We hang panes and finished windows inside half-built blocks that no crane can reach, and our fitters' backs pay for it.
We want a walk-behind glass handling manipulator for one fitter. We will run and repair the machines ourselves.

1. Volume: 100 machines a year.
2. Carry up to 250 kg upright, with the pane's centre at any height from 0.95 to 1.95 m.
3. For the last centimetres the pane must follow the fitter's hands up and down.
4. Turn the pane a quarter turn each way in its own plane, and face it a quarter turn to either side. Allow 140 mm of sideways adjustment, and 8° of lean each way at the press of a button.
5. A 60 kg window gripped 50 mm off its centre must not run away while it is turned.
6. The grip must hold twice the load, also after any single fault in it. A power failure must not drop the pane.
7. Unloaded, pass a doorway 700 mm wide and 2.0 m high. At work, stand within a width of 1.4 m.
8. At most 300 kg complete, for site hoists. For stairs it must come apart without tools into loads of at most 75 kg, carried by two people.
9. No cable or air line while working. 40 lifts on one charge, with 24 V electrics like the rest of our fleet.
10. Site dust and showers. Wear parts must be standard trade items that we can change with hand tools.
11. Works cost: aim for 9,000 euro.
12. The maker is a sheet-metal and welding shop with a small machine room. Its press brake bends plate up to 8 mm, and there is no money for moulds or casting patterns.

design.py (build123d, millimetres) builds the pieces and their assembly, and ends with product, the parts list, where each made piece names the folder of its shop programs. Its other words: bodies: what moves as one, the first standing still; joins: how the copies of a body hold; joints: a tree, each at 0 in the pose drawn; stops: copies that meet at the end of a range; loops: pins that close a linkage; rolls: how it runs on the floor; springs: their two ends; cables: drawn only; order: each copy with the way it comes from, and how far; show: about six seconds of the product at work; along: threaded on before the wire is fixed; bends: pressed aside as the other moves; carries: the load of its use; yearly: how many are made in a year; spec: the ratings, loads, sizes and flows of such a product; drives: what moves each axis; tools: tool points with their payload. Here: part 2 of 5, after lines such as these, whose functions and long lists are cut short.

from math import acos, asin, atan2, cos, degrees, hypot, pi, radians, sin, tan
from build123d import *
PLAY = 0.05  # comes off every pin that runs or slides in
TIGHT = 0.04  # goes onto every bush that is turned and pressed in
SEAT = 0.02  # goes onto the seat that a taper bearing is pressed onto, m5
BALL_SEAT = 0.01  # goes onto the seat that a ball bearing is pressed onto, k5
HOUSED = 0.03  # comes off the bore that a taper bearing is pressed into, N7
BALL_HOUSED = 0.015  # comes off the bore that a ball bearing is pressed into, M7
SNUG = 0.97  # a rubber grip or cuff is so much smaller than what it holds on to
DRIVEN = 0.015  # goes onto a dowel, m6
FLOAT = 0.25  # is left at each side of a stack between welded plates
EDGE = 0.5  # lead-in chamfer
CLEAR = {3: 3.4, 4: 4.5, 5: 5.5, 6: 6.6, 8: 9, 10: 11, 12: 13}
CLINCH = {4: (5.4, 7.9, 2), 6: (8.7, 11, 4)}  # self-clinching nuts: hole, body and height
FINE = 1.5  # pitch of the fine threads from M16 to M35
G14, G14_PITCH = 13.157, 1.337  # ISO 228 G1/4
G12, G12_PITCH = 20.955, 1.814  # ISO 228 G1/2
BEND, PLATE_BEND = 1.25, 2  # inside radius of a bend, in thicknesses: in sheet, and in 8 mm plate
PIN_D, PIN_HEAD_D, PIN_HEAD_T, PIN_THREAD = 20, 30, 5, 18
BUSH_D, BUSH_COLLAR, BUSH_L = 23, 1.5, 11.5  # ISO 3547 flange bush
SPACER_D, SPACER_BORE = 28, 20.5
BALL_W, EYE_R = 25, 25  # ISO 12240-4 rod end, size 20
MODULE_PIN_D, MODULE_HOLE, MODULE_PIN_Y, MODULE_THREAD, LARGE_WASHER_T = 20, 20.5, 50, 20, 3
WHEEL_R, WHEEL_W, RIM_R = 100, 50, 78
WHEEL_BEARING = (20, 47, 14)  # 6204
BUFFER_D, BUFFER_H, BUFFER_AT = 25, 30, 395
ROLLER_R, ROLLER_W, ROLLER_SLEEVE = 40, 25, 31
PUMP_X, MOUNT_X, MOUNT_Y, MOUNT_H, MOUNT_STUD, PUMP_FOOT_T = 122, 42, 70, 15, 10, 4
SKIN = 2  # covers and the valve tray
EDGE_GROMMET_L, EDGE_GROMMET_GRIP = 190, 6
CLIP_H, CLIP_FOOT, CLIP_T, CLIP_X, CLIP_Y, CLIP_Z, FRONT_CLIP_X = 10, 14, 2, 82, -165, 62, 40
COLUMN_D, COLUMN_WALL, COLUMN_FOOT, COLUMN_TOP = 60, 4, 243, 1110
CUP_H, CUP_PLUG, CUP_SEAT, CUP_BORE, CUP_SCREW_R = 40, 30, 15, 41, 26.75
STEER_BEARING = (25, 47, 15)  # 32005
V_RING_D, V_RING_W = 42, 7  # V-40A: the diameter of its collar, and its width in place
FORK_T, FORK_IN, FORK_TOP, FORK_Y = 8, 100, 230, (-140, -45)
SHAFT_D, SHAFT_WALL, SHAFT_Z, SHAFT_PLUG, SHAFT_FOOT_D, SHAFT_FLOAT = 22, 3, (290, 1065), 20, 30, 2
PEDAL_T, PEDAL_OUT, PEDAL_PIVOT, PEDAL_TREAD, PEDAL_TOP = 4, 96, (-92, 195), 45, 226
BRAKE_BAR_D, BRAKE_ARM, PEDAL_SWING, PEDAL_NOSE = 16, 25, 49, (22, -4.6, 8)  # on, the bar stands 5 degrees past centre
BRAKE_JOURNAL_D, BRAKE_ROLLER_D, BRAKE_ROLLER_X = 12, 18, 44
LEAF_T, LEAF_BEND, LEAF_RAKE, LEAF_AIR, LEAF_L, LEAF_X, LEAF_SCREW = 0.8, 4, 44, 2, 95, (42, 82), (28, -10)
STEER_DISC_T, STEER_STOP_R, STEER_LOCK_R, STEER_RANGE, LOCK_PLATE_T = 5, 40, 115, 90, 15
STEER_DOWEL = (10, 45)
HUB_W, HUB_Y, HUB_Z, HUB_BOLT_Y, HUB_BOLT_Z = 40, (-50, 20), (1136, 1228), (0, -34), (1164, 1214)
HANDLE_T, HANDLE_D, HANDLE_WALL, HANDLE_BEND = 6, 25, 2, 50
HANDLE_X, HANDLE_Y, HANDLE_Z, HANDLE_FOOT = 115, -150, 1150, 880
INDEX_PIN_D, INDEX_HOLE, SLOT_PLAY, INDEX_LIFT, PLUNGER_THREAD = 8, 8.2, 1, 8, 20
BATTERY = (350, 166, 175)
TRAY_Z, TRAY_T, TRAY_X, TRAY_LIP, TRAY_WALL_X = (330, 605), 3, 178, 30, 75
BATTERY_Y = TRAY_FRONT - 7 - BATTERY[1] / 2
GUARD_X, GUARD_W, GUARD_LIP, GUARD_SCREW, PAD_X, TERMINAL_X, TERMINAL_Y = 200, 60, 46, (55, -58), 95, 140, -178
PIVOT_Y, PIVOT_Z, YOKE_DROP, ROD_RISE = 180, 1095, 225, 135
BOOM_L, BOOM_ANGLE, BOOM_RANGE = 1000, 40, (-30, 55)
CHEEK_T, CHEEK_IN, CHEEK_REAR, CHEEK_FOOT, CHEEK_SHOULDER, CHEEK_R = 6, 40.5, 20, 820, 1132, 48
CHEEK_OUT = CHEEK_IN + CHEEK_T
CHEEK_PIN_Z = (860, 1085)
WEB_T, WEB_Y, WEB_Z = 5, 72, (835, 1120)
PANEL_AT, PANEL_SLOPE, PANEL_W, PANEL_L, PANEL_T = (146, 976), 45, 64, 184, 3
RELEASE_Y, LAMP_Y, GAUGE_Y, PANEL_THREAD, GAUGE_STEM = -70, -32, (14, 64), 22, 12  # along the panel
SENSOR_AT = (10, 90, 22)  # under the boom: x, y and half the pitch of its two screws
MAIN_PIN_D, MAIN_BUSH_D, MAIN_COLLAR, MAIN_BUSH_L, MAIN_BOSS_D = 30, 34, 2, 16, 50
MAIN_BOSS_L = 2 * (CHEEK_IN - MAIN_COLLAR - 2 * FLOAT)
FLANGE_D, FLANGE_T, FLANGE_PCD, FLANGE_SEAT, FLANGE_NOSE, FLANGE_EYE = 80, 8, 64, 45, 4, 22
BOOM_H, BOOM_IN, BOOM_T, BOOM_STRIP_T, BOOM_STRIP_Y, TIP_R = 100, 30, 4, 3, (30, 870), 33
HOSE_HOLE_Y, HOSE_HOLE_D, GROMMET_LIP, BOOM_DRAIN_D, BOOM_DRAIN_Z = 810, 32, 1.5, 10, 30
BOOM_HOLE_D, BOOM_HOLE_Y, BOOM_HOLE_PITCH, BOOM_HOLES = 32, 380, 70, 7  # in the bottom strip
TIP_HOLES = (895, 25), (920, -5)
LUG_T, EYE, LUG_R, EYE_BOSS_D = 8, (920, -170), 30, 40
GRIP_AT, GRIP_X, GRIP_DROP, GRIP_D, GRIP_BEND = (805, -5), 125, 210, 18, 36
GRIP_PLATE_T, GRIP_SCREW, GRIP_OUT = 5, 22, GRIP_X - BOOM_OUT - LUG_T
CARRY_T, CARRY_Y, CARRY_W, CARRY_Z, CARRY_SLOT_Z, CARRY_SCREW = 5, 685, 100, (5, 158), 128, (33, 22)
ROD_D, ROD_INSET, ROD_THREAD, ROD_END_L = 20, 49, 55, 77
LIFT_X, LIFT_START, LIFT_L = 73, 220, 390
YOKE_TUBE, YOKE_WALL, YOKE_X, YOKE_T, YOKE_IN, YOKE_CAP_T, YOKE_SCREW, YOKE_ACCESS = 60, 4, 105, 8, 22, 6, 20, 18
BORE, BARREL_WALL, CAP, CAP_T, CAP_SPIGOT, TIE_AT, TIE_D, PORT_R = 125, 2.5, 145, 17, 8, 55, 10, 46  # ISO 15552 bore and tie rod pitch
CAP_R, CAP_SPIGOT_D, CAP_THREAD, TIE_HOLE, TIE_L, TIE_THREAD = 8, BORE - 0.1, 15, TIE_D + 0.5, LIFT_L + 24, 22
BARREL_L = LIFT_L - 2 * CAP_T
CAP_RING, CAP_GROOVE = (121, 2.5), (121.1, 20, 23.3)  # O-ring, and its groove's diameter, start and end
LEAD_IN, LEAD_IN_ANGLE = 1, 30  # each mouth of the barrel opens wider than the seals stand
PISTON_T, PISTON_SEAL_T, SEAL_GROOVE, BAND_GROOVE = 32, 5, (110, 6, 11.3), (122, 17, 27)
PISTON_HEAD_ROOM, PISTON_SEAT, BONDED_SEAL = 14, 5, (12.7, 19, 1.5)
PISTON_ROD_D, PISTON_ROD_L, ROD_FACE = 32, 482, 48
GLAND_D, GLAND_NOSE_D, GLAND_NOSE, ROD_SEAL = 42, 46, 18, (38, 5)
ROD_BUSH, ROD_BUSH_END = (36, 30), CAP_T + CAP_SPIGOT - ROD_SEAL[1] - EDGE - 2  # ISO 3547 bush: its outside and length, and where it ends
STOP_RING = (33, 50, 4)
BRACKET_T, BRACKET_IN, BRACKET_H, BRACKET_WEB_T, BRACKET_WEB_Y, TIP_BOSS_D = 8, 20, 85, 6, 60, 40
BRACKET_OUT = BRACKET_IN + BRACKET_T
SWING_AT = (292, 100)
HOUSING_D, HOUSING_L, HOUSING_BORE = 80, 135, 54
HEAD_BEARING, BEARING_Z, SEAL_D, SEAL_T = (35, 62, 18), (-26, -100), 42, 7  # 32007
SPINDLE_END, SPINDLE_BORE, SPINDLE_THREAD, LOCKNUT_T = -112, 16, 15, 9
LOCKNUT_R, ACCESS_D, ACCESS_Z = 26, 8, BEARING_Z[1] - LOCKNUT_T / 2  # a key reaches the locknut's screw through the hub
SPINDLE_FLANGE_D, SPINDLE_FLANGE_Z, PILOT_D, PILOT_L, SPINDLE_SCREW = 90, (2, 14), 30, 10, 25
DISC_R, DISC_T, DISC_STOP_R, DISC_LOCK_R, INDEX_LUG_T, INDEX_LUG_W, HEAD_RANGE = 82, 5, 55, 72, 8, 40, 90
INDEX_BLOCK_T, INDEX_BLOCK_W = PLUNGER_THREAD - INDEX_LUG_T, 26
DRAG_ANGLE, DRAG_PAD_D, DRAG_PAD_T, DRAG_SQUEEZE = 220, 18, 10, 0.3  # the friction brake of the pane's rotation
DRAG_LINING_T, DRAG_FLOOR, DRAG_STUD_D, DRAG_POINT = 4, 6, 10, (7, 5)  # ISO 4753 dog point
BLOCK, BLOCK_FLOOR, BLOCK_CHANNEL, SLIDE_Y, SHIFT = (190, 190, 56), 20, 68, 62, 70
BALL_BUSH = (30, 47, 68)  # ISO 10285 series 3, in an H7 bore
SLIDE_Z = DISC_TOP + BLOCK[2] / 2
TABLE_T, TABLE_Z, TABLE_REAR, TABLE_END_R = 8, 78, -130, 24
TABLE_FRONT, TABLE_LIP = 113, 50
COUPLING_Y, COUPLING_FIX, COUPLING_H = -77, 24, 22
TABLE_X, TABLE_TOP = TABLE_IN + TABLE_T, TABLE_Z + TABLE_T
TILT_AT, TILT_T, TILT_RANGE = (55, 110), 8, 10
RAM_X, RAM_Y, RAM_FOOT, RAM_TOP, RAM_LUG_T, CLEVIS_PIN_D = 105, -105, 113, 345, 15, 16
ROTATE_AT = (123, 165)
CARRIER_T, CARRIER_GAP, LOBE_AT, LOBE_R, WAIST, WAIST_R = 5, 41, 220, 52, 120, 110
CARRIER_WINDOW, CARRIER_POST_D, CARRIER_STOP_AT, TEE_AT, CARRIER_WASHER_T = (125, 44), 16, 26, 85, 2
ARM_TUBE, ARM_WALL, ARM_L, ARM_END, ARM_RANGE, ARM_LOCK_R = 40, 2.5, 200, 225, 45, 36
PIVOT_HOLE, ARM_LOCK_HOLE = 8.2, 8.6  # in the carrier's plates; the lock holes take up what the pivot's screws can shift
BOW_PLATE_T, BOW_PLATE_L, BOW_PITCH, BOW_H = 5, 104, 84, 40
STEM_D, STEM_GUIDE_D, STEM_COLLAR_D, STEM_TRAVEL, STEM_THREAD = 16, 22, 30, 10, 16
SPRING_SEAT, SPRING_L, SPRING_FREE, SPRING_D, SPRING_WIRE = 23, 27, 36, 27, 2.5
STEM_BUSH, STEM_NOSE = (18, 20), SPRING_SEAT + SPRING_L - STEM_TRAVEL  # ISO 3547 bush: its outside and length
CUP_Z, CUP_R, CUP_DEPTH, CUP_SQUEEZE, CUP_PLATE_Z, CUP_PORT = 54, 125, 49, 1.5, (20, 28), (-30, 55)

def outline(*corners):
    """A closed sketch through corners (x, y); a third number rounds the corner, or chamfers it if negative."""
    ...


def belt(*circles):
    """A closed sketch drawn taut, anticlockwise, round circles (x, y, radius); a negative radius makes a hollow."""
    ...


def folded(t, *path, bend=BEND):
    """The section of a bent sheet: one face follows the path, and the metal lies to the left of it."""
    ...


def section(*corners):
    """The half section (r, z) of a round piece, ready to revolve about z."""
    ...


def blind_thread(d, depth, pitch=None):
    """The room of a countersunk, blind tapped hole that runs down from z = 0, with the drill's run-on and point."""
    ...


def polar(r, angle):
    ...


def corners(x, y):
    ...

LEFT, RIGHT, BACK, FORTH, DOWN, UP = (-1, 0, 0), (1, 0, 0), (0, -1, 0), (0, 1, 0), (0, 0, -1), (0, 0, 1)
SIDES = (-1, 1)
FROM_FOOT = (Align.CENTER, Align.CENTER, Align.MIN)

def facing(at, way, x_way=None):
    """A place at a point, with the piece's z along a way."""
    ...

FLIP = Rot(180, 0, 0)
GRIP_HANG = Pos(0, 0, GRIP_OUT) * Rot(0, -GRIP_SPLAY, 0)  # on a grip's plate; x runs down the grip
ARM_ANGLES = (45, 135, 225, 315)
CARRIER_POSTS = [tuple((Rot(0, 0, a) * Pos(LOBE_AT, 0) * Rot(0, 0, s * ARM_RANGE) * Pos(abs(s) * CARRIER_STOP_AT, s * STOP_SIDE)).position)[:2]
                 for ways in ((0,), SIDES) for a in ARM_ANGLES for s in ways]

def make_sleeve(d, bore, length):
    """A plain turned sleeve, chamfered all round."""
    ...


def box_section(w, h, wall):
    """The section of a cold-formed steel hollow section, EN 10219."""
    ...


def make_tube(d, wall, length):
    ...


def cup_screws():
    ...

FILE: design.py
def make_battery_guard():
    """Covers the terminals and holds the battery down; z = 0 is its underside."""
    rear, front = BATTERY_Y - BATTERY[1] / 2 - TRAY_T, GUARD_SCREW[1] + 14
    with BuildPart() as guard:
        extrude(Plane.YZ * folded(TRAY_T, (front, TRAY_T), (rear, TRAY_T), (rear, TRAY_T - GUARD_LIP)), GUARD_X, both=True)
        with BuildSketch():
            for s in SIDES:
                add(outline((s * TRAY_WALL_X, front), (s * TRAY_WALL_X, rear + GUARD_W, 15), (s * GUARD_X, rear + GUARD_W), (s * GUARD_X, front)))
            with Locations((0, (front + rear + GUARD_W) / 2 - 8)):
                RectangleRounded(80, 70, 15)
        extrude(amount=TRAY_T, mode=Mode.SUBTRACT)
        with Locations(*[(s * GUARD_SCREW[0], GUARD_SCREW[1]) for s in SIDES]):
            Hole(CLEAR[6] / 2, TRAY_T)
        with Locations(*[(s * PAD_X, TERMINAL_Y) for s in SIDES]):
            Hole(6 / 2, TRAY_T)
    return guard.part


def leaf_screws():
    return [(s * LEAF_SCREW[0], LEAF_SCREW[1], FORK_TOP - FORK_T) for s in SIDES]


def make_fork():
    """Its legs rake forward, so that the axle lies under the steering axis; drawn in its place."""
    x, (rear, front), bend = FORK_IN + FORK_T, FORK_Y, PLATE_BEND * FORK_T + FORK_T
    with BuildPart() as fork:
        extrude(Plane.XZ.offset(-rear) * folded(FORK_T, (x, FORK_TOP - bend - 1), (x, FORK_TOP), (-x, FORK_TOP), (-x, FORK_TOP - bend - 1), bend=PLATE_BEND),
                front - rear, FORTH)
        leg = belt((0, WHEEL_R, 24), (front, FORK_TOP - bend - 1, 0), (rear, FORK_TOP - bend - 1, 0))
        for start in (-x, FORK_IN):
            extrude(Plane.YZ.offset(start) * leg, FORK_T, RIGHT)
        extrude(Plane.XY.offset(FORK_TOP) * belt((-70, front, 0), (70, front, 0), (0, 0, 34)), FORK_T, DOWN)
        with Locations((0, 0, FORK_TOP)):
            Hole((SHAFT_FOOT_D + 0.2) / 2, FORK_T)
        with Locations(facing((0, 0, WHEEL_R), RIGHT)):
            Hole(PIN_D / 2)
        with Locations(facing((0, *PEDAL_PIVOT), RIGHT)):
            Hole(INDEX_HOLE / 2)
        with Locations(*leaf_screws()):
            Hole(6 / 2, FORK_T)
    return fork.part


def make_brake_leaf():
    """Hangs between the brake's rollers and both tyres and takes their drag, which would pull the bar back over centre"""
    under, (foot, blade), (along, rise) = FORK_TOP - FORK_T, LEAF_X, polar(1, LEAF_RAKE)
    root = ((under - WHEEL_R) * along - WHEEL_R - LEAF_AIR - LEAF_T) / rise
    with BuildPart() as leaf:
        extrude(Plane.YZ * folded(LEAF_T, (0, under), (root, under), (root - 15 * along, under - 15 * rise), bend=LEAF_BEND), foot, both=True)
        with BuildSketch(Plane((0, root, under), x_dir=RIGHT, z_dir=(0, -rise, along))):
            add(outline((-foot, -15), (-blade, -50, 8), (-blade, -LEAF_L, 8), (blade, -LEAF_L, 8), (blade, -50, 8), (foot, -15)))
        extrude(amount=-LEAF_T)
        with Locations(*leaf_screws()):
            Hole(CLEAR[6] / 2, 2 * LEAF_T)
    return leaf.part


def make_shaft_foot():
    """The steering shaft's lower end, welded into the fork; z = 0 is the fork's top."""
    journal, plug = COLUMN_FOOT - FORK_TOP, SHAFT_D / 2 - SHAFT_WALL - 0.1
    neck, r = SHAFT_Z[0] - FORK_TOP, (STEER_BEARING[0] + SEAT) / 2
    collar, back = V_RING_D / 2, journal - V_RING_W  # the V-ring sits on a collar and against a shoulder
    with BuildPart() as foot:
        revolve(section((0, -FORK_T), (SHAFT_FOOT_D / 2, -FORK_T, -2), (SHAFT_FOOT_D / 2, 0), (collar + 5, 0), (collar + 5, back), (collar, back),
                        (collar, back + 5.5), (18, back + 5.5), (18, journal, -EDGE), (r, journal),
                        (r, journal + 18, -1), (SHAFT_D / 2, journal + 18), (SHAFT_D / 2, neck, -1.5), (plug, neck), (plug, neck + SHAFT_PLUG, -1),
                        (0, neck + SHAFT_PLUG)), Axis.Z)
    return foot.part


def make_shaft_tube():
    return make_tube(SHAFT_D, SHAFT_WALL, SHAFT_Z[1] - SHAFT_Z[0])


def make_shaft_head():
    """The steering shaft's upper end; the upper bearing's seat is longer than its ring, and two of the handle's bolts cross it. z = 0 is the tube's end."""
    top, plug, r = HUB_Z[1] - SHAFT_Z[1], SHAFT_D / 2 - SHAFT_WALL - 0.1, WHEEL_BEARING[0] / 2
    seat, fit = COLUMN_TOP - CUP_SEAT - SHAFT_FLOAT - SHAFT_Z[1], r + BALL_SEAT / 2
    seat_end = seat + WHEEL_BEARING[2] + 2 * SHAFT_FLOAT
    with BuildPart() as head:
        revolve(section((0, -SHAFT_PLUG), (plug, -SHAFT_PLUG, -1), (plug, 0), (SHAFT_D / 2, 0, -1.5), (SHAFT_D / 2, seat), (fit, seat), (fit, seat_end),
                        (r - PLAY / 2, seat_end + 1), (r - PLAY / 2, top, -1), (0, top)), Axis.Z)
        with Locations(*[facing((0, 0, z - SHAFT_Z[1]), RIGHT) for z in HUB_BOLT_Z]):
            Hole(6.2 / 2)
    return head.part


def make_pedal():
    """Swings the brake bar past centre, whose rollers press the leaf into both tyres; its nose then meets the fork. The origin is on its pivot."""
    front, top = FORK_Y[0] - PEDAL_PIVOT[0], PEDAL_TOP - PEDAL_PIVOT[1]
    rear, root = front - PEDAL_TREAD, top - BEND * PEDAL_T - PEDAL_T - 1
    with BuildPart() as pedal:
        extrude(Plane.XZ.offset(-rear) * folded(PEDAL_T, (PEDAL_OUT, root), (PEDAL_OUT, top), (-PEDAL_OUT, top), (-PEDAL_OUT, root)), PEDAL_TREAD, FORTH)
        cheek = belt((rear, root, 0), (rear + 10, root - 15, 10), (0, -BRAKE_ARM, 12), PEDAL_NOSE, (0, 0, 13), (front, root, 0))
        for start in (-PEDAL_OUT, PEDAL_OUT - PEDAL_T):
            extrude(Plane.YZ.offset(start) * cheek, PEDAL_T, RIGHT)
        with Locations(facing((0, 0, 0), RIGHT)):
            Hole(INDEX_HOLE / 2)
        with Locations(facing((0, 0, -BRAKE_ARM), RIGHT)):
            Hole(CLEAR[6] / 2)
    return pedal.part


def make_brake_bar():
    half, r = PEDAL_OUT - PEDAL_T, (BRAKE_JOURNAL_D - PLAY) / 2
    end = [(BRAKE_BAR_D / 2, BRAKE_ROLLER_X, -EDGE), (r, BRAKE_ROLLER_X, 0), (r, half, -EDGE), (0, half, 0)]
    with BuildPart() as bar:
        revolve(section(*[(x, -z, size) for x, z, size in end[::-1]], *end), Axis.Z)
        with Locations(Pos(0, 0, half), Pos(0, 0, -half) * FLIP):
            add(blind_thread(6, 14), mode=Mode.SUBTRACT)
    return bar.part


def make_brake_roller():
    """Greased on its journal, it rolls along the leaf, so that a toe lifts the pedal with about 120 N"""
    return make_sleeve(BRAKE_ROLLER_D, BRAKE_JOURNAL_D, PEDAL_OUT - PEDAL_T - BRAKE_ROLLER_X - 2 * FLOAT)


def stop_slot(r, middle, swing, dowel):
    """An arc slot whose ends meet a dowel after so many degrees each way."""
    half = swing - degrees((SLOT_PLAY - DRIVEN) / 2 / r)
    with BuildSketch() as slot:
        with BuildLine():
            arc = CenterArc((0, 0), r, middle - half, 2 * half)
        SlotArc(arc, dowel + SLOT_PLAY)
    return slot.sketch


def make_steering_disc():
    """Retains the upper bearing, ends the steering's swing and locks it straight."""
    r = STEER_STOP_R + 12
    with BuildPart() as disc:
        with BuildSketch():
            Circle(r)
            with Locations((0, CHEEK_REAR - 4 + r)):
                Rectangle(2 * r, 2 * r, mode=Mode.SUBTRACT)
            Circle(COLUMN_D / 2 + 4)
            add(belt((0, -STEER_LOCK_R, 16), (0, 0, 30)))
            add(stop_slot(STEER_STOP_R, 270, STEER_RANGE, STEER_DOWEL[0]), mode=Mode.SUBTRACT)
            Circle(CUP_BORE / 2 - 3, mode=Mode.SUBTRACT)
            with Locations((0, -STEER_LOCK_R)):
                Circle(INDEX_HOLE / 2, mode=Mode.SUBTRACT)
            with Locations(*cup_screws()):
                Circle(CLEAR[4] / 2, mode=Mode.SUBTRACT)
        extrude(amount=STEER_DISC_T)
    return disc.part


def hub_bolts():
    return [(y, z) for y in HUB_BOLT_Y for z in HUB_BOLT_Z]


def make_handle_hub():
    """Drawn at its height, round the steering axis."""
    with BuildPart() as hub:
        with Locations((0, sum(HUB_Y) / 2, HUB_Z[0])):
            Box(HUB_W, HUB_Y[1] - HUB_Y[0], HUB_Z[1] - HUB_Z[0], align=FROM_FOOT)
        with Locations((0, 0, HUB_Z[1])):
            Hole(PIN_D / 2)
        with Locations((0, -STEER_STOP_R, HUB_Z[0])):
            Hole(STEER_DOWEL[0] / 2, COLUMN_TOP + STEER_DOWEL[1] + 2 - HUB_Z[0])
        with Locations(*[facing((0, y, z), RIGHT) for y, z in hub_bolts()]):
            Hole(6.2 / 2)
    return hub.part


def make_handle_plate():
    """Drawn in (y, z); its tail is notched to the handle's tube."""
    tail, neck = HANDLE_Y + 7, 2 * HANDLE_Z - HUB_Z[0]
    with BuildPart() as plate:
        with BuildSketch():
            add(outline((HUB_Y[1], HUB_Z[0], 3), (HUB_Y[1], HUB_Z[1], 3), (HUB_Y[0] - 12, HUB_Z[1], 5), (HUB_Y[0] - 12, neck, 50), (tail, neck), (tail, HUB_Z[0])))
            with Locations((HANDLE_Y, HANDLE_Z)):
                Circle(HANDLE_D / 2, mode=Mode.SUBTRACT)
            with Locations(*hub_bolts()):
                Circle(CLEAR[6] / 2, mode=Mode.SUBTRACT)
        extrude(amount=HANDLE_T)
    return plate.part


def make_lock_plate():
    """Carries the steering's plunger between the handle plates."""
    with BuildPart() as plate:
        with BuildSketch():
            RectangleRounded(HUB_W + 2 * HANDLE_T + 10, 44, 4)
            Circle(16 / 2, mode=Mode.SUBTRACT)  # M16 x 1.5
        extrude(amount=-LOCK_PLATE_T)
    return plate.part


def make_handle_tube():
    """The origin is the middle of its cross bar."""
    drop = HANDLE_FOOT - HANDLE_Z
    with BuildPart() as tube:
        with BuildLine():
            FilletPolyline((-HANDLE_X, 0, drop), (-HANDLE_X, 0, 0), (HANDLE_X, 0, 0), (HANDLE_X, 0, drop), radius=HANDLE_BEND)
        with BuildSketch(Plane((-HANDLE_X, 0, drop))):
            Circle(HANDLE_D / 2)
            Circle(HANDLE_D / 2 - HANDLE_WALL, mode=Mode.SUBTRACT)
        sweep()
    return tube.part


# ---------------------------------------------------------------- Cheeks and boom

def flange_screws():
    return [polar(FLANGE_PCD / 2, a) for a in range(0, 360, 60)]


def make_cheek():
    """Drawn in (y, z)."""
    pivots = [(PIVOT_Y, PIVOT_Z), (PIVOT_Y, PIVOT_Z - YOKE_DROP)]
    with BuildPart() as cheek:
        with BuildSketch():
            add(belt((CHEEK_REAR + 15, CHEEK_FOOT + 15, 15), (PIVOT_Y, CHEEK_FOOT + CHEEK_R, CHEEK_R), (PIVOT_Y + CHEEK_R - 200, PIVOT_Z + 60, 200),
                     (PIVOT_Y, PIVOT_Z + ROD_RISE, 33), (CHEEK_REAR + 15, CHEEK_SHOULDER + 105, -105), (CHEEK_REAR + 8, CHEEK_SHOULDER - 8, 8)))
            with Locations(*pivots):
                Circle(FLANGE_SEAT / 2, mode=Mode.SUBTRACT)
                with Locations(*flange_screws()):
                    Circle(6 / 2, mode=Mode.SUBTRACT)
            with Locations((PIVOT_Y, PIVOT_Z + ROD_RISE)):
                Circle(PIN_D / 2, mode=Mode.SUBTRACT)
            with Locations(*[(MODULE_PIN_Y, z) for z in CHEEK_PIN_Z]):
                Circle(MODULE_HOLE / 2, mode=Mode.SUBTRACT)
        extrude(amount=CHEEK_T)
    return cheek.part


def make_plate(w, length, t):
    with BuildPart() as plate:
        with BuildSketch():
            Rectangle(w, length, align=(Align.CENTER, Align.MIN))
        extrude(amount=t)
    return plate.part


def make_cheek_web():
    h = WEB_Z[1] - WEB_Z[0]
    with BuildPart() as web:
        with BuildSketch():
            Rectangle(2 * CHEEK_IN, h, align=(Align.CENTER, Align.MIN))
            with Locations((0, h / 4), (0, 3 * h / 4)):
                SlotOverall(h / 3, CHEEK_IN, 90, mode=Mode.SUBTRACT)
        extrude(amount=WEB_T)
    return web.part


def make_gauge_panel():
    """Stands on the right cheek and faces the operator, with both gauges, the grip lamp and the second release button; z = 0 is its face"""
    x, y = PANEL_W / 2, PANEL_L / 2
    with BuildPart() as panel:
        with BuildSketch():
            add(outline((-x, -y), (x, -y, 12), (x, y, 12), (-x, y)))
            with Locations(*[(0, along) for along in GAUGE_Y]):
                Circle(13.5 / 2, mode=Mode.SUBTRACT)
            with Locations((0, RELEASE_Y), (0, LAMP_Y)):
                Circle((PANEL_THREAD + 0.5) / 2, mode=Mode.SUBTRACT)  # IEC 60947-5-1
        extrude(amount=-PANEL_T)
    return panel.part


def make_pivot_flange():
    """Holds a main bush, and shuts the pin in with its lip; z = 0 is the cheek's outer face."""
    spigot, top = (FLANGE_SEAT - 0.3) / 2, FLANGE_T + FLANGE_NOSE
    with BuildPart() as flange:
        revolve(section((MAIN_BUSH_D / 2, -CHEEK_T, -EDGE), (spigot, -CHEEK_T, -EDGE), (spigot, 0), (FLANGE_D / 2, 0), (FLANGE_D / 2, FLANGE_T, -1),
                        (24, FLANGE_T), (24, top, -1.5), (FLANGE_EYE / 2, top, -EDGE), (FLANGE_EYE / 2, FLANGE_T + 0.5),
                        (MAIN_BUSH_D / 2, FLANGE_T + 0.5)), Axis.Z)
        with Locations(*flange_screws()):
            Hole(CLEAR[6] / 2)
    return flange.part


def make_main_pin():
    half, r = CHEEK_OUT + FLANGE_T - FLOAT, (MAIN_PIN_D - PLAY) / 2
    with BuildPart() as pin:
        revolve(section((0, -half), (r, -half, -1), (r, half, -1), (0, half)), Axis.Z)
    return pin.part


def make_main_boss():
    return make_sleeve(MAIN_BOSS_D, MAIN_PIN_D, MAIN_BOSS_L)


def carry_screws():
    return [(CARRY_Y + s * CARRY_SCREW[0], CARRY_SCREW[1]) for s in SIDES]


def make_boom_side():
    """Drawn along the boom from its pivot."""
    r, bend = BOOM_H / 2, BOOM_STRIP_Y[1]
    with BuildPart() as side:
        with BuildSketch():
            add(belt((0, 0, r), (bend, 200 - r, 200), (BOOM_L, 0, TIP_R), (bend, r - 200, 200)))
            Circle((MAIN_BOSS_D + 0.2) / 2, mode=Mode.SUBTRACT)
            with Locations((BOOM_L, 0)):
                Circle(PIN_D / 2, mode=Mode.SUBTRACT)
            with Locations(*carry_screws()):
                Circle(CLINCH[6][0] / 2, mode=Mode.SUBTRACT)
            with Locations(*TIP_HOLES):
                Circle(CLEAR[8] / 2, mode=Mode.SUBTRACT)
        extrude(amount=BOOM_T)
    return side.part


def make_boom_bottom():
    """Its front end folds up to the top strip as a bulkhead, which keeps the box square when a swung load twists it.
    A row of holes lightens and drains it, and two clinch nuts in it carry the angle sensor"""
    (start, end), (x, y, half) = BOOM_STRIP_Y, SENSOR_AT
    with BuildPart() as strip:
        extrude(Plane.YZ * folded(BOOM_STRIP_T, (start, 0), (end, 0), (end, BOOM_H - BOOM_STRIP_T), bend=PLATE_BEND), BOOM_IN, both=True)
        with Locations(*[(x, y + s * half, BOOM_STRIP_T) for s in SIDES]):
            Hole(CLINCH[4][0] / 2)
        with Locations((0, BOOM_HOLE_Y, BOOM_STRIP_T)):
            with GridLocations(0, BOOM_HOLE_PITCH, 1, BOOM_HOLES):
                Hole(BOOM_HOLE_D / 2)
        with Locations(facing((0, end, BOOM_DRAIN_Z), FORTH)):
            Hole(BOOM_DRAIN_D / 2, BOOM_STRIP_T)
    return strip.part


def make_boom_top():
    """The head's hoses leave the boom through its hole"""
    start, end = BOOM_STRIP_Y
    with BuildPart() as strip:
        with BuildSketch():
            with Locations((0, (start + end) / 2)):
                Rectangle(2 * BOOM_IN, end - start)
            with Locations((0, HOSE_HOLE_Y)):
                Circle(HOSE_HOLE_D / 2, mode=Mode.SUBTRACT)
        extrude(amount=BOOM_STRIP_T)
    return strip.part


def make_boom_lug():
    """Hangs the cylinders' pin under the boom; drawn along the boom."""
    y, z = GRIP_AT
    with BuildPart() as lug:
        with BuildSketch():
            add(belt((y - 25, z + 12, 20), (y - 20, z - 25, 25), (*EYE, LUG_R), (y + 90, z - 40, 30), (y + 50, z + 7, 25)))
            with Locations(EYE):
                Circle((EYE_BOSS_D + 0.2) / 2, mode=Mode.SUBTRACT)
            with Locations(*[(y + s * GRIP_SCREW, z) for s in SIDES]):
                Circle(6 / 2, mode=Mode.SUBTRACT)
        extrude(amount=LUG_T)
    return lug.part


def make_eye_boss():
    return make_sleeve(EYE_BOSS_D, PIN_D, 2 * LIFT_X - BALL_W)


def make_grip_plate():
    with BuildPart() as plate:
        with BuildSketch():
            add(belt((0, -GRIP_SCREW, 10), (0, 0, 18), (0, GRIP_SCREW, 10), (0, 0, 18)))
            with Locations(*[(0, s * GRIP_SCREW) for s in SIDES]):
                Circle(CLEAR[6] / 2, mode=Mode.SUBTRACT)
        extrude(amount=GRIP_PLATE_T)
    return plate.part


def make_grip_tube():
    """Leaves its plate along z, then hangs along x, leaning outward."""
    with BuildPart() as tube:
        with BuildLine():
            FilletPolyline((0, 0, GRIP_PLATE_T), GRIP_HANG.position, (GRIP_HANG * Pos(GRIP_DROP, 0)).position, radius=GRIP_BEND)
        with BuildSketch(Plane.XY.offset(GRIP_PLATE_T)):
            Circle(GRIP_D / 2)
            Circle(GRIP_D / 2 - HANDLE_WALL, mode=Mode.SUBTRACT)
        sweep()
    return tube.part


def make_carry_plate():
    """The boom module is carried by its slot; drawn along the boom."""
    with BuildPart() as plate:
        with BuildSketch():
            with Locations((CARRY_Y, sum(CARRY_Z) / 2)):
                RectangleRounded(CARRY_W, CARRY_Z[1] - CARRY_Z[0], 10)
            with Locations((CARRY_Y, CARRY_SLOT_Z)):
                SlotOverall(CARRY_W - 22, 26, mode=Mode.SUBTRACT)
            with Locations(*carry_screws()):
                Circle(CLEAR[6] / 2, mode=Mode.SUBTRACT)
        extrude(amount=CARRY_T)
    return plate.part


def make_stud(d, length):
    with BuildPart() as stud:
        Cylinder(d / 2, length, align=FROM_FOOT)
    return stud.part


def make_levelling_rod():
    """Both ends M20 x 1.5; it is set by half turns of a rod end."""
    return make_stud(ROD_D, BOOM_L - 2 * ROD_INSET)


# ---------------------------------------------------------------- Lift cylinders

def make_yoke_plate():
    """Drawn along the cylinders from the yoke's pivot."""
    end, half = LIFT_START - YOKE_TUBE, YOKE_TUBE / 2 - 1.5 * YOKE_WALL
    with BuildPart() as plate:
        with BuildSketch():
            add(belt((0, 0, MAIN_BOSS_D / 2 + 11), (end, -half, 0), (end, half, 0)))
            Circle((MAIN_BOSS_D + 0.2) / 2, mode=Mode.SUBTRACT)
        extrude(amount=YOKE_T)
    return plate.part


def yoke_screws():
    return [s * LIFT_X + k * YOKE_SCREW for s in SIDES for k in SIDES]


def make_yoke_tube():
    """Along x. The cylinders are screwed to its front wall, through access holes in the rear one"""
    with BuildPart() as tube:
        extrude(Plane.YZ * box_section(YOKE_TUBE, YOKE_TUBE, YOKE_WALL), YOKE_X, both=True)
        for s, d in zip(SIDES, (YOKE_ACCESS, CLEAR[10])):
            with Locations(*[facing((x, s * YOKE_TUBE / 2, 0), (0, s, 0)) for x in yoke_screws()]):
                Hole(d / 2, YOKE_WALL)
    return tube.part


def make_yoke_cap():
    """Closes the yoke's tube, and carries the blind coupling that parks a hose while the boom module is carried."""
    with BuildPart() as cap:
        with BuildSketch():
            RectangleRounded(YOKE_TUBE - YOKE_WALL, YOKE_TUBE - YOKE_WALL, YOKE_WALL)
            Circle(G14 / 2, mode=Mode.SUBTRACT)
        extrude(amount=YOKE_CAP_T)
    return cap.part


def make_cap(front):
    """A cylinder's end cap; z = 0 is its outer face. The barrel sits round the spigot, on an O-ring."""
    floor, start, end = CAP_GROOVE
    with BuildPart() as cap:
        with BuildSketch():
            RectangleRounded(CAP, CAP, CAP_R)
        extrude(amount=CAP_T)
        with BuildSketch(Plane.XY.offset(CAP_T)):
            Circle(CAP_SPIGOT_D / 2)
        extrude(amount=CAP_SPIGOT)
        chamfer(cap.edges().group_by(Axis.Z)[-1], EDGE)
        with BuildSketch(Plane.XY.offset(start)):
            Circle(BORE / 2)
            Circle(floor / 2, mode=Mode.SUBTRACT)
        extrude(amount=end - start, mode=Mode.SUBTRACT)
        with Locations(*corners(TIE_AT, TIE_AT)):
            Hole(TIE_HOLE / 2)
        with Locations((0, PORT_R)):
            Hole(G12 / 2)
        if front:
            Hole(GLAND_D / 2)
            chamfer(cap.edges().group_by(Axis.Z)[0].filter_by(GeomType.CIRCLE).sort_by_distance((0, 0, 0))[0], EDGE)
        else:
            with Locations(*[facing((s * YOKE_SCREW, 0, 0), DOWN) for s in SIDES]):
                add(blind_thread(10, CAP_THREAD), mode=Mode.SUBTRACT)
    return cap.part


def make_rear_cap():
    return make_cap(front=False)


def make_front_cap():
    return make_cap(front=True)


def make_barrel():
    r, lead = BORE / 2, LEAD_IN / tan(radians(LEAD_IN_ANGLE))
    with BuildPart() as barrel:
        revolve(section((r + BARREL_WALL, 0), (r + BARREL_WALL, BARREL_L), (r + LEAD_IN, BARREL_L), (r, BARREL_L - lead), (r, lead), (r + LEAD_IN, 0)), Axis.Z)
    return barrel.part


def make_tie_rod():
    return make_stud(TIE_D, TIE_L)


def make_piston():
    """One groove for the seal and one for the wear band"""
    r, seat = (BORE - 0.5) / 2, (PISTON_ROD_D + 0.2) / 2
    grooves = [corner for d, start, end in (SEAL_GROOVE, BAND_GROOVE) for corner in ((r, start), (d / 2, start), (d / 2, end), (r, end))]
    with BuildPart() as piston:
        revolve(section((10, 0), (r, 0, -1), *grooves, (r, PISTON_T, -1), (seat, PISTON_T, -EDGE), (seat, PISTON_T - PISTON_SEAT),
                        (CLEAR[12] / 2, PISTON_T - PISTON_SEAT), (CLEAR[12] / 2, PISTON_HEAD_ROOM), (10, PISTON_HEAD_ROOM)), Axis.Z)
    return piston.part


def make_piston_rod():
    with BuildPart() as rod:
        Cylinder(PISTON_ROD_D / 2, PISTON_ROD_L, align=FROM_FOOT)
        with Locations(FLIP):
            add(blind_thread(12, 25), mode=Mode.SUBTRACT)
        with Locations((0, 0, PISTON_ROD_L)):
            add(blind_thread(ROD_D, 34, FINE), mode=Mode.SUBTRACT)
    return rod.part


def make_rod_gland():
    """Holds the bush that guides the piston rod, and carries the bellows; the stop ring shuts its seal in. z = 0 is the front cap's outer face"""
    bore, seat, end, (seal_d, seal_t) = PISTON_ROD_D / 2 + FLOAT, (GLAND_D + TIGHT) / 2, CAP_T + CAP_SPIGOT, ROD_SEAL
    lining = ROD_BUSH[0] / 2
    with BuildPart() as gland:
        revolve(section((lining, -GLAND_NOSE, -EDGE), (GLAND_NOSE_D / 2, -GLAND_NOSE, -1), (GLAND_NOSE_D / 2, 0), (seat, 0), (seat, end, -EDGE),
                        (seal_d / 2, end, -EDGE), (seal_d / 2, end - seal_t - EDGE), (bore, end - seal_t - EDGE),
                        (bore, ROD_BUSH_END), (lining, ROD_BUSH_END)), Axis.Z)
    return gland.part


def make_stop_ring():
    """A rubber end buffer for the pistons and the side shift"""
    bore, d, t = STOP_RING
    return make_tube(d, (d - bore) / 2, t)


# ---------------------------------------------------------------- Head

def bracket_end(x):
    """Where a plate at x from the centre plane meets the swing hub."""
    return SWING_AT[0] - (HOUSING_D ** 2 / 4 - x ** 2) ** 0.5


def make_bracket_plate():
    """Drawn in (y, z) from the boom's tip pin."""
    end = bracket_end(BRACKET_IN)
    with BuildPart() as plate:
        with BuildSketch():
            add(belt((0, 0, 32), (55, -15, -15), (end, 0, 0), (end, BRACKET_H, 0), (62, BRACKET_H + 20, -20), (0, ROD_RISE, 28)))
            Circle((TIP_BOSS_D + 0.2) / 2, mode=Mode.SUBTRACT)
            with Locations((0, ROD_RISE)):
                Circle(PIN_D / 2, mode=Mode.SUBTRACT)
        extrude(amount=BRACKET_T)
    return plate.part


def make_bracket_web():
    return make_plate(2 * BRACKET_IN, bracket_end(0) - BRACKET_WEB_Y, BRACKET_WEB_T)


def make_tip_boss():
    return make_sleeve(TIP_BOSS_D, BUSH_D, 2 * BRACKET_OUT)


def make_hub():
    """The housing of the swing and of the rotation spindle; z = 0 is the face toward the flange."""
    r, seat, inner = HOUSING_D / 2, (HEAD_BEARING[1] - HOUSED) / 2, BEARING_Z[1] + HEAD_BEARING[2]
    with BuildPart() as hub:
        revolve(section((seat, 0, -1), (r, 0, -EDGE), (r, -HOUSING_L, -EDGE), (seat, -HOUSING_L, -1), (seat, inner), (HOUSING_BORE / 2, inner),
                        (HOUSING_BORE / 2, BEARING_Z[0]), (seat, BEARING_Z[0])), Axis.Z)
        with Locations(facing((r, 0, ACCESS_Z), RIGHT)):
            Hole(ACCESS_D / 2, r)
    return hub.part


def make_spindle():
    """Hollow for the vacuum hoses; its end is M35 x 1.5 for a KMK7 locknut"""
    (under, over), r, bore = SPINDLE_FLANGE_Z, HEAD_BEARING[0] / 2, SPINDLE_BORE / 2
    shoulder, pilot = BEARING_Z[0] + HEAD_BEARING[2], (PILOT_D - PLAY) / 2
    with BuildPart() as spindle:
        revolve(section((bore, SPINDLE_END, -EDGE), (r, SPINDLE_END, -1.2), (r, SPINDLE_END + SPINDLE_THREAD),
                        (r + SEAT / 2, SPINDLE_END + SPINDLE_THREAD), (r + SEAT / 2, shoulder), (SEAL_D / 2, shoulder, -1), (SEAL_D / 2, under),
                        (SPINDLE_FLANGE_D / 2, under, -EDGE), (SPINDLE_FLANGE_D / 2, over, -EDGE), (pilot, over), (pilot, over + PILOT_L, -1),
                        (bore, over + PILOT_L, -EDGE)), Axis.Z)
        with Locations(*corners(SPINDLE_SCREW, SPINDLE_SCREW)):
            Hole(10 / 2)
    return spindle.part


def make_index_disc():
    """A plunger locks it every 45 degrees; a dowel in its slot ends the half turn."""
    with BuildPart() as disc:
        with BuildSketch():
            Circle(DISC_R)
            Circle(PILOT_D / 2, mode=Mode.SUBTRACT)
            add(stop_slot(DISC_STOP_R, 180, HEAD_RANGE, INDEX_PIN_D), mode=Mode.SUBTRACT)
            with PolarLocations(DISC_LOCK_R, 5, 180 - HEAD_RANGE, 2 * HEAD_RANGE, endpoint=True):
                Circle(INDEX_HOLE / 2, mode=Mode.SUBTRACT)
            with Locations(*corners(SPINDLE_SCREW, SPINDLE_SCREW)):
                Circle(CLEAR[10] / 2, mode=Mode.SUBTRACT)
        extrude(amount=DISC_T)
    return disc.part


def make_plunger_seat(w, inside, t, braked=False):
    """Carries a plunger and a stop dowel beside a hub, and a brake screw if it is braked; z = 0 is the hub's face."""
    brake = polar(DISC_LOCK_R, DRAG_ANGLE)
    flank = [(*brake, 14), (*polar(inside, DRAG_ANGLE + 30), 0)] if braked else [(0, -w / 2, 0)]
    with BuildPart() as seat:
        with BuildSketch():
            add(belt((-DISC_LOCK_R, 0, w / 2), *flank, (0, w / 2, 0)))
            Circle(inside, mode=Mode.SUBTRACT)
            with Locations((-DISC_LOCK_R, 0)):
                Circle(16 / 2, mode=Mode.SUBTRACT)  # M16 x 1.5
            with Locations((-DISC_STOP_R, 0)):
                Circle(INDEX_PIN_D / 2, mode=Mode.SUBTRACT)
            if braked:
                with Locations(brake):
                    Circle(DRAG_STUD_D / 2, mode=Mode.SUBTRACT)
        extrude(amount=t)
    return seat.part


def make_index_lug():
    return make_plunger_seat(INDEX_LUG_W, HOUSING_D / 2, -INDEX_LUG_T)


def make_rotation_lug():
    return make_plunger_seat(INDEX_LUG_W, HOUSING_D / 2, -INDEX_LUG_T, braked=True)


def make_index_block():
    """Welded onto the lug, it backs plunger and dowel right up to the disc"""
    return make_plunger_seat(INDEX_BLOCK_W, SPINDLE_FLANGE_D / 2 + 1.5, INDEX_BLOCK_T)


def bushing_screws(y):
    """On the slide block, so far from its middle: one set screw locates each ball bushing."""
    return [facing((k * (BLOCK[0] - BALL_BUSH[2]) / 2, s * y, BLOCK[2] / 2), (0, s, 0)) for k, s in corners(1, 1)]


def make_slide_block():
    """Holds the four ball bushings on the swing spindle; z = 0 is its underside."""
    w, length, h = BLOCK
    with BuildPart() as block:
        Box(w, length, h, align=FROM_FOOT)
        with Locations((0, 0, BLOCK_FLOOR)):
            Box(w, BLOCK_CHANNEL, h, align=FROM_FOOT, mode=Mode.SUBTRACT)
        with Locations(*[facing((0, s * SLIDE_Y, h / 2), RIGHT) for s in SIDES]):
            Hole(BALL_BUSH[1] / 2)
        chamfer(block.edges().filter_by(GeomType.CIRCLE), EDGE)
        Hole(PILOT_D / 2)
        with Locations(*corners(SPINDLE_SCREW, SPINDLE_SCREW)):
            Hole(CLEAR[10] / 2)
        with Locations(facing((0, -length / 2, h / 2), BACK)):
            Hole(8 / 2, length / 2 - SLIDE_Y)
        with Locations(*bushing_screws(length / 2)):
            Hole(5 / 2, length / 2 - SLIDE_Y)
    return block.part


def make_slide_shaft():
    with BuildPart() as shaft:
        Cylinder(BALL_BUSH[0] / 2, 2 * TABLE_X)
        with Locations(Pos(0, 0, TABLE_X), Pos(0, 0, -TABLE_X) * FLIP):
            add(blind_thread(10, 22), mode=Mode.SUBTRACT)
    return shaft.part

def make_table():
    """Its front edge is folded down into a rib, which carries the tilt pin's load out to the ends."""
    x, rear, front = TABLE_X, -BLOCK[1] / 2, SLIDE_Y + TABLE_END_R
    half = [(x, front, 0), (x, rear, 4), (RAM_X + 25, TABLE_REAR, 10), (RAM_X - 25, TABLE_REAR, 10), (RAM_X - 55, rear, 20)]
    with BuildPart() as table:
        with BuildSketch():
            add(outline(*half, *[(-x, y, r) for x, y, r in half[::-1]]))
            with Locations(*[(k * RAM_X, -5) for k in (-1, 0, 1)]):
                RectangleRounded(70, 62, 12, mode=Mode.SUBTRACT)
            with Locations(*[(s * COUPLING_FIX, COUPLING_Y) for s in SIDES]):
                Circle(4 / 2, mode=Mode.SUBTRACT)
        extrude(amount=TABLE_T)
        extrude(Plane.YZ * folded(TABLE_T, (TABLE_FRONT, TABLE_T - TABLE_LIP), (TABLE_FRONT, TABLE_T), (front, TABLE_T), bend=PLATE_BEND), x, both=True)
    return table.part


def make_table_end():
    """Drawn in (y, z); it carries the ends of both shafts."""
    front, r = SLIDE_Y + TABLE_END_R, TABLE_END_R
    with BuildPart() as end:
        with BuildSketch():
            add(outline((front, TABLE_Z), (-front, TABLE_Z), (-front, SLIDE_Z - r, r), (front, SLIDE_Z - r, r)))
            with Locations(*[(s * SLIDE_Y, SLIDE_Z) for s in SIDES]):
                Circle((BALL_BUSH[0] + 0.3) / 2, mode=Mode.SUBTRACT)
        extrude(amount=TABLE_T)
    return end.part


def make_lug(d, height, r, foot, t):
    """An upright eye, drawn from the middle of its foot."""
    with BuildPart() as lug:
        with BuildSketch():
            add(belt((-foot, 0, 0), (foot, 0, 0), (0, height, r)))
            with Locations((0, height)):
                Circle(d / 2, mode=Mode.SUBTRACT)
        extrude(amount=t)
    return lug.part


def make_tilt_lug():
    return make_lug(PIN_D, TILT_AT[1] - TABLE_TOP, 21, 30, TABLE_T)


def make_ram_lug():
    return make_lug(CLEVIS_PIN_D, RAM_FOOT - TABLE_TOP, 16, 20, RAM_LUG_T)


def make_tilt_plate():
    """Drawn in (y, z); it lies on the flank of the rotation hub, and rises to the cylinders' cross pin."""
    y, z = ROTATE_AT
    with BuildPart() as plate:
        with BuildSketch():
            add(belt((*TILT_AT, 20), (y - 22, z - 15, 10), (y - 22, z + 15, 10), (35, z + 70, -45), (RAM_Y, RAM_TOP, 21), (y - HOUSING_L + 25, z - 15, 22)))
            with Locations(TILT_AT):
                Circle(BUSH_D / 2, mode=Mode.SUBTRACT)
            with Locations((RAM_Y, RAM_TOP)):
                Circle(PIN_D / 2, mode=Mode.SUBTRACT)
        extrude(amount=TILT_T)
    return plate.part


def make_carrier_plate(front):
    """Four lobes, each with an arm's pivot, two stop posts and three lock holes. The front plate is tapped for the tees."""
    rim = [circle for a in ARM_ANGLES for circle in ((*polar(LOBE_AT, a), LOBE_R), (*polar(WAIST + WAIST_R, a + 45), -WAIST_R))]
    with BuildPart() as plate:
        with BuildSketch():
            add(belt(*rim))
            Circle((PILOT_D + 0.3) / 2, mode=Mode.SUBTRACT)
            with Locations(*corners(SPINDLE_SCREW, SPINDLE_SCREW)):
                Circle(CLEAR[10] / 2, mode=Mode.SUBTRACT)
            for posts, d in ((CARRIER_POSTS[:4], PIVOT_HOLE), (CARRIER_POSTS[4:], CLEAR[8])):
                with Locations(*posts):
                    Circle(d / 2, mode=Mode.SUBTRACT)
            with PolarLocations(CARRIER_WINDOW[0], 4, ARM_ANGLES[0]):
                Circle(CARRIER_WINDOW[1] / 2, mode=Mode.SUBTRACT)
            with PolarLocations(LOBE_AT, 4, ARM_ANGLES[0]):
                with Locations(*[polar(ARM_LOCK_R, k * ARM_RANGE) for k in (-1, 0, 1)]):
                    Circle(ARM_LOCK_HOLE / 2, mode=Mode.SUBTRACT)
            if front:
                with Locations(*[(0, s * TEE_AT) for s in SIDES]):
                    Circle(5 / 2, mode=Mode.SUBTRACT)
        extrude(amount=CARRIER_T)
    return plate.part


def make_rear_carrier():
    return make_carrier_plate(front=False)


def make_front_carrier():
    return make_carrier_plate(front=True)


def make_carrier_hub():
    with BuildPart() as hub:
        revolve(section((PILOT_D / 2, 0, -EDGE), (SPINDLE_FLANGE_D / 2, 0, -EDGE), (SPINDLE_FLANGE_D / 2, CARRIER_GAP, -EDGE),
                        (PILOT_D / 2, CARRIER_GAP, -EDGE)), Axis.Z)
        with Locations(*corners(SPINDLE_SCREW, SPINDLE_SCREW)):
            Hole(CLEAR[10] / 2)
    return hub.part


def make_carrier_post():
    """An arm's pivot or stop, screwed to both plates."""
    r = (CARRIER_POST_D - PLAY) / 2
    with BuildPart() as post:
        revolve(section((0, 0), (r, 0, -EDGE), (r, CARRIER_GAP, -EDGE), (0, CARRIER_GAP)), Axis.Z)
        with Locations(FLIP, Pos(0, 0, CARRIER_GAP)):
            add(blind_thread(8, 13), mode=Mode.SUBTRACT)
    return post.part


def make_cup_arm():
    """Along x from its pivot."""
    with BuildPart() as arm:
        extrude(Plane.YZ.offset(-ARM_TUBE / 2) * box_section(ARM_TUBE, ARM_TUBE, ARM_WALL), ARM_END + ARM_TUBE / 2, RIGHT)
        for x, d in ((0, CARRIER_POST_D), (ARM_LOCK_R, INDEX_HOLE), (ARM_L, STEM_GUIDE_D)):
            with Locations((x, 0)):
                Hole(d / 2)
    return arm.part


def make_bow_plate():
    with BuildPart() as plate:
        with BuildSketch():
            RectangleRounded(BOW_PLATE_L, ARM_TUBE, 6)
            with Locations(*[(s * BOW_PITCH / 2, 0) for s in SIDES]):
                Circle(CLEAR[5] / 2, mode=Mode.SUBTRACT)
        extrude(amount=BOW_PLATE_T)
    return plate.part


def make_stem_guide():
    """Pressed through an arm and lined with two bushes; its flange seats the spring and its nose stops the stem. z = 0 is the arm's middle"""
    r, bore, lining, half = (STEM_GUIDE_D + TIGHT) / 2, STEM_D / 2, STEM_BUSH[0] / 2, ARM_TUBE / 2
    with BuildPart() as guide:
        revolve(section((lining, -half, -EDGE), (r, -half, -EDGE), (r, half), (STEM_COLLAR_D / 2, half), (STEM_COLLAR_D / 2, SPRING_SEAT),
                        (bore + 2.5, SPRING_SEAT), (bore + 2.5, STEM_NOSE, -EDGE), (bore + FLOAT, STEM_NOSE, -EDGE),
                        (bore + FLOAT, STEM_NOSE - 2), (lining, STEM_NOSE - 2)), Axis.Z)
    return guide.part


def make_cup_stem():
    """M16 into the cup; z = 0 is the arm's middle."""
    r, half, seat = (STEM_D - PLAY) / 2, ARM_TUBE / 2, SPRING_SEAT + SPRING_L
    with BuildPart() as stem:
        revolve(section((0, -half), (r, -half, -EDGE), (r, seat), (STEM_COLLAR_D / 2 - 1, seat), (STEM_COLLAR_D / 2 - 1, CUP_Z), (6.5, CUP_Z),
                        (6.5, CUP_Z + 4), (STEM_D / 2, CUP_Z + 4), (STEM_D / 2, CUP_Z + STEM_THREAD, -1.3), (0, CUP_Z + STEM_THREAD)), Axis.Z)
        with Locations(facing((0, 0, -half), DOWN)):
            add(blind_thread(10, PIN_THREAD), mode=Mode.SUBTRACT)
    return stem.part


def make_cup_spring():
    return make_tube(SPRING_D, SPRING_WIRE, SPRING_L)


# ---------------------------------------------------------------- Standard parts

CAP_HEAD = {3: 5.5, 4: 7, 5: 8.5, 6: 10, 8: 13, 10: 16, 12: 18}
BUTTON_HEAD = {4: 7.6, 5: 9.5, 6: 10.5, 8: 14, 10: 17.5}
KEY = {3: 2.5, 4: 3, 5: 4, 6: 5, 8: 6, 10: 8, 12: 10}
FLATS = {6: 10, 8: 13, 10: 16, 12: 18, 20: 30}


def hexagon(flats, z=0):
    with BuildSketch(Plane.XY.offset(z)) as sketch:
        RegularPolygon(flats / 2, 6, major_radius=False)
    return sketch.sketch


def make_cap_screw(d, length):
    with BuildPart() as screw:
        revolve(section((0, -length), (d / 2, -length, -0.1 * d), (d / 2, 0), (CAP_HEAD[d] / 2, 0), (CAP_HEAD[d] / 2, d, -0.1 * d), (0, d)), Axis.Z)
        extrude(hexagon(KEY[d], d), 0.55 * d, DOWN, mode=Mode.SUBTRACT)
    return screw.part


def make_button_screw(d, length):
    r, h = BUTTON_HEAD[d] / 2, 0.55 * d
    with BuildPart() as screw:
        revolve(section((0, -length), (d / 2, -length, -0.1 * d), (d / 2, 0), (r, 0), (r, 0.2 * h), (0.8 * r, 0.65 * h), (0.45 * r, h), (0, h)), Axis.Z)
        extrude(hexagon(0.6 * d, h), 0.55 * h, DOWN, mode=Mode.SUBTRACT)
    return screw.part


def make_hex_bolt(d, length):
    with BuildPart() as bolt:
        revolve(section((0, -length), (d / 2, -length, -0.6), (d / 2, 0), (0, 0)), Axis.Z)
        extrude(hexagon(FLATS[d]), {6: 4, 8: 5.3, 10: 6.4, 12: 7.5}[d], UP)
    return bolt.part


def make_set_screw(d, length):
    with BuildPart() as screw:
        revolve(section((0, -length), (d / 2, -length, -0.12 * d), (d / 2, 0), (0, 0)), Axis.Z)
        extrude(hexagon(d / 2), 0.39 * length, DOWN, mode=Mode.SUBTRACT)
    return screw.part


def make_wing_screw():
    """DIN 316, M6 x 10."""
    with BuildPart() as screw:
        revolve(section((0, -10), (3, -10, -0.6), (3, 0), (6.5, 0), (5, 8), (0, 8)), Axis.Z)
        extrude(Plane.XZ * outline((-5, 2), (5, 2), (16, 9, 3), (16, 16, 4), (9, 16, 2), (4, 7), (-4, 7), (-9, 16, 2), (-16, 16, 4), (-16, 9, 3)), 1.2, both=True)
    return screw.part


def make_nut(d, height, collar=0):
    with BuildPart() as nut:
        extrude(hexagon(FLATS[d]), height, UP)
        if collar:
            Cylinder(0.45 * FLATS[d], height + collar, align=FROM_FOOT)
        Hole(d / 2)
    return nut.part


def make_clinch_nut(d):
    """Its body stands on z = 0, and its shank goes down into the sheet."""
    hole, body, height = CLINCH[d]
    with BuildPart() as nut:
        revolve(section((d / 2, -0.9), (hole / 2, -0.9), (hole / 2, 0), (body / 2, 0), (body / 2, height), (d / 2, height)), Axis.Z)
    return nut.part


def make_wing_nut():
    """DIN 315, M12."""
    with BuildPart() as nut:
        Cone(12, 9.6, 15.6, align=FROM_FOOT)
        extrude(Plane.XZ * outline((-9, 4), (9, 4), (30, 18, 6), (30, 31, 8), (18, 31, 4), (9, 15), (-9, 15), (-18, 31, 4), (-30, 31, 8), (-30, 18, 6)), 2.4, both=True)
        Hole(6)
    return nut.part


def make_ring(bore, d, t):
    return make_tube(d, (d - bore) / 2, t)


def make_dowel(d, length):
    """ISO 8734, hardened."""
    r = (d + DRIVEN) / 2
    with BuildPart() as dowel:
        revolve(section((0, 0), (r, 0, -0.8), (r, length, -0.8), (0, length)), Axis.Z)
    return dowel.part


def make_e_clip():
    """DIN 6799, 12."""
    with BuildPart() as clip:
        with BuildSketch():
            Circle(11.5)
            Circle(6, mode=Mode.SUBTRACT)
            Rectangle(12, 10.3, align=(Align.MIN, Align.CENTER), mode=Mode.SUBTRACT)
        extrude(amount=1.3)
    return clip.part


def make_clevis_pin():
    """ISO 2341, with a groove for its clip; z = 0 is under the head."""
    r = (CLEVIS_PIN_D - PLAY) / 2
    with BuildPart() as pin:
        revolve(section((0, 4), (11, 4, -1), (11, 0), (r, 0), (r, -32.2), (6, -32.2), (6, -33.55), (r, -33.55), (r, -38, -1), (0, -38)), Axis.Z)
    return pin.part


def make_steering_seal():
    """A V-ring on the shaft foot's collar, whose lip runs on the lower cup's face; z = 0 is its back."""
    r, w = V_RING_D / 2, V_RING_W
    with BuildPart() as seal:
        revolve(section((r, 0), (r + 4.5, 0), (r + 4.5, 3), (r + 2, 4), (r + 6, w), (r + 4.5, w), (r, w - 1.5)), Axis.Z)
    return seal.part


def make_o_ring(bore, cord):
    with BuildPart() as ring:
        Torus((bore + cord) / 2, cord / 2)
    return ring.part


def make_flange_bush(bore, d, collar_d, collar, length):
    """z = 0 is the back of its collar; the sleeve points down."""
    with BuildPart() as bush:
        revolve(section((bore / 2, collar, -0.3), (collar_d / 2, collar), (collar_d / 2, 0), (d / 2, 0), (d / 2, collar - length, -0.3), (bore / 2, collar - length)), Axis.Z)
    return bush.part


def make_inner_ring(size, split):
    return make_ring(size[0], split, size[2])


def make_outer_ring(size, split):
    return make_ring(split + 0.6, size[1], size[2])


def make_locknut():
    """KMK7, M35 x 1.5; its locking screw along x presses on the thread, and so keeps the bearings' preload."""
    bore = HEAD_BEARING[0] / 2
    with BuildPart() as nut:
        revolve(section((bore, 0), (LOCKNUT_R, 0, -1), (LOCKNUT_R, LOCKNUT_T, -1), (bore, LOCKNUT_T)), Axis.Z)
        with PolarLocations(LOCKNUT_R, 4, 45):
            Box(4, 5, 2 * LOCKNUT_T, mode=Mode.SUBTRACT)
        with Locations(facing((LOCKNUT_R, 0, LOCKNUT_T / 2), RIGHT)):
            Hole(5 / 2, LOCKNUT_R)
    return nut.part


def make_hub_plug():
    with BuildPart() as plug:
        revolve(section((0, -6), (ACCESS_D / SNUG / 2, -6, -1), (ACCESS_D / SNUG / 2, 0), (6, 0), (6, 1.5, 1), (0, 1.5)), Axis.Z)
    return plug.part


def make_rod_end(male):
    """ISO 12240-4, size 20: the bore lies along z and the shank along x."""
    with BuildPart() as end:
        Cylinder(EYE_R, 18)
        Cylinder(SPACER_D / 2, BALL_W)
        shank = section((0, 20), (10, 20), (10, 78, -1), (0, 78)) if male else section(
            (0, 20), (9, 20), (12.5, 36), (12.5, 64), (15, 66), (15, ROD_END_L), (10, ROD_END_L), (10, 42), (0, 42))
        revolve(Rot(0, 90, 0) * shank, Axis.X)
        Hole(PIN_D / 2)
    return end.part


def make_cable_gland():
    """M16."""
    with BuildPart() as gland:
        revolve(section((0, -8), (8, -8), (8, 1), (7.6, 1), (7.6, 6), (10.6, 6), (10.6, 25, -3), (0, 25)), Axis.Z)
        extrude(hexagon(19), 3.5, UP)
        Hole(4.75)
    return gland.part


def make_cable_clip(d):
    """A nylon saddle for a cable along y, with its foot along x."""
    with BuildPart() as clip:
        with BuildSketch(Plane.XZ):
            add(belt((-d / 2 - 2, 0, 0), (d / 2 + 2, 0, 0), (0, CLIP_H, d / 2 + 2)))
            Rectangle(CLIP_FOOT + 5, CLIP_T, align=(Align.MIN, Align.MIN))
            with Locations((0, CLIP_H)):
                Circle(d / 2 + 0.2, mode=Mode.SUBTRACT)
        extrude(amount=5, both=True)
        with Locations((CLIP_FOOT, 0)):
            Hole(CLEAR[4] / 2)
    return clip.part


def make_edge_grommet():
    """Lines the edge of a cover that hoses pass; the sheet's middle runs along y from the origin"""
    with BuildPart() as strip:
        with BuildSketch(Plane.YZ):
            with Locations(((EDGE_GROMMET_GRIP - GROMMET_LIP) / 2, 0)):
                RectangleRounded(EDGE_GROMMET_GRIP + GROMMET_LIP, SKIN + 2 * GROMMET_LIP, 1)
            Rectangle(2 * EDGE_GROMMET_GRIP, SKIN, align=(Align.MIN, Align.CENTER), mode=Mode.SUBTRACT)
        extrude(amount=EDGE_GROMMET_L / 2, both=True)
    return strip.part


def make_grommet():
    """Lines the boom's hose hole; z = 0 is the strip's underside."""
    r, lip = HOSE_HOLE_D / 2, GROMMET_LIP
    with BuildPart() as grommet:
        with BuildSketch():
            Circle(r)
        extrude(amount=BOOM_STRIP_T)
        with BuildSketch(Plane.XY.offset(-lip), Plane.XY.offset(BOOM_STRIP_T)):
            Circle(r + lip)
        extrude(amount=lip)
        with BuildSketch():
            Circle(r - 2 * lip)
        extrude(amount=2 * BOOM_STRIP_T, both=True, mode=Mode.SUBTRACT)
    return grommet.part


# ---------------------------------------------------------------- Bought units

def make_wheel_centre():
    """Cast aluminium, six spokes, two 6204 seats."""
    half, seat, depth = WHEEL_W / 2, (WHEEL_BEARING[1] - BALL_HOUSED) / 2, WHEEL_BEARING[2]
    with BuildPart() as centre:
        revolve(section((seat, half), (29, half, -1), (30, 3), (RIM_R - 6, 3), (RIM_R - 4, half - 2), (RIM_R, half - 2), (RIM_R, 2 - half),
                        (RIM_R - 4, 2 - half), (RIM_R - 6, -3), (30, -3), (29, -half, -1), (seat, -half), (seat, depth - half), (20, depth - half),
                        (20, half - depth), (seat, half - depth)), Axis.Z)
        with PolarLocations(51, 6, 15):
            Box(48, 9, WHEEL_W - 10)
        with PolarLocations(53, 6, 45):
            Hole(13)
    return centre.part


def make_tyre():
    with BuildPart() as tyre:
        revolve(section((RIM_R, -WHEEL_W / 2, 1), (WHEEL_R, -WHEEL_W / 2, 12), (WHEEL_R, WHEEL_W / 2, 12), (RIM_R, WHEEL_W / 2, 1)), Axis.Z)
    return tyre.part


def make_roller():
    half = ROLLER_W / 2
    with BuildPart() as roller:
        revolve(section((7.6, -half), (14, -half), (16, 4 - half), (27, 4 - half), (29, -half), (ROLLER_R, -half, 6), (ROLLER_R, half, 6), (29, half),
                        (27, half - 4), (16, half - 4), (14, half), (7.6, half)), Axis.Z)
    return roller.part


def make_roller_sleeve():
    half, collar = ROLLER_SLEEVE / 2, ROLLER_W / 2 + 0.3
    with BuildPart() as sleeve:
        revolve(section((5.2, -half), (11, -half), (11, -collar), (7.5, -collar), (7.5, collar), (11, collar), (11, half), (5.2, half)), Axis.Z)
    return sleeve.part


def make_lock_pin(d, length):
    """A ball lock pin; z = 0 is under its head."""
    with BuildPart() as pin:
        revolve(section((0, -length), (d / 2, -length, -1), (d / 2, 0), (d / 2 + 3, 0), (d / 2 + 3, 8), (d / 2 + 6, 10), (d / 2 + 6, 14, 1), (2.5, 14),
                        (2.5, 17), (0, 17)), Axis.Z)
    return pin.part


def make_buffer():
    """Rubber, with an M6 stud below z = 0."""
    with BuildPart() as buffer:
        revolve(section((0, -6), (3, -6), (3, 0), (BUFFER_D / 2, 0), (BUFFER_D / 2, BUFFER_H, 3), (0, BUFFER_H)), Axis.Z)
    return buffer.part


def make_rubber_mount():
    with BuildPart() as mount:
        revolve(section((0, -MOUNT_STUD), (3, -MOUNT_STUD), (3, 0), (10, 0), (10, MOUNT_H), (3, MOUNT_H), (3, MOUNT_H - 8), (0, MOUNT_H - 8)), Axis.Z)
    return mount.part
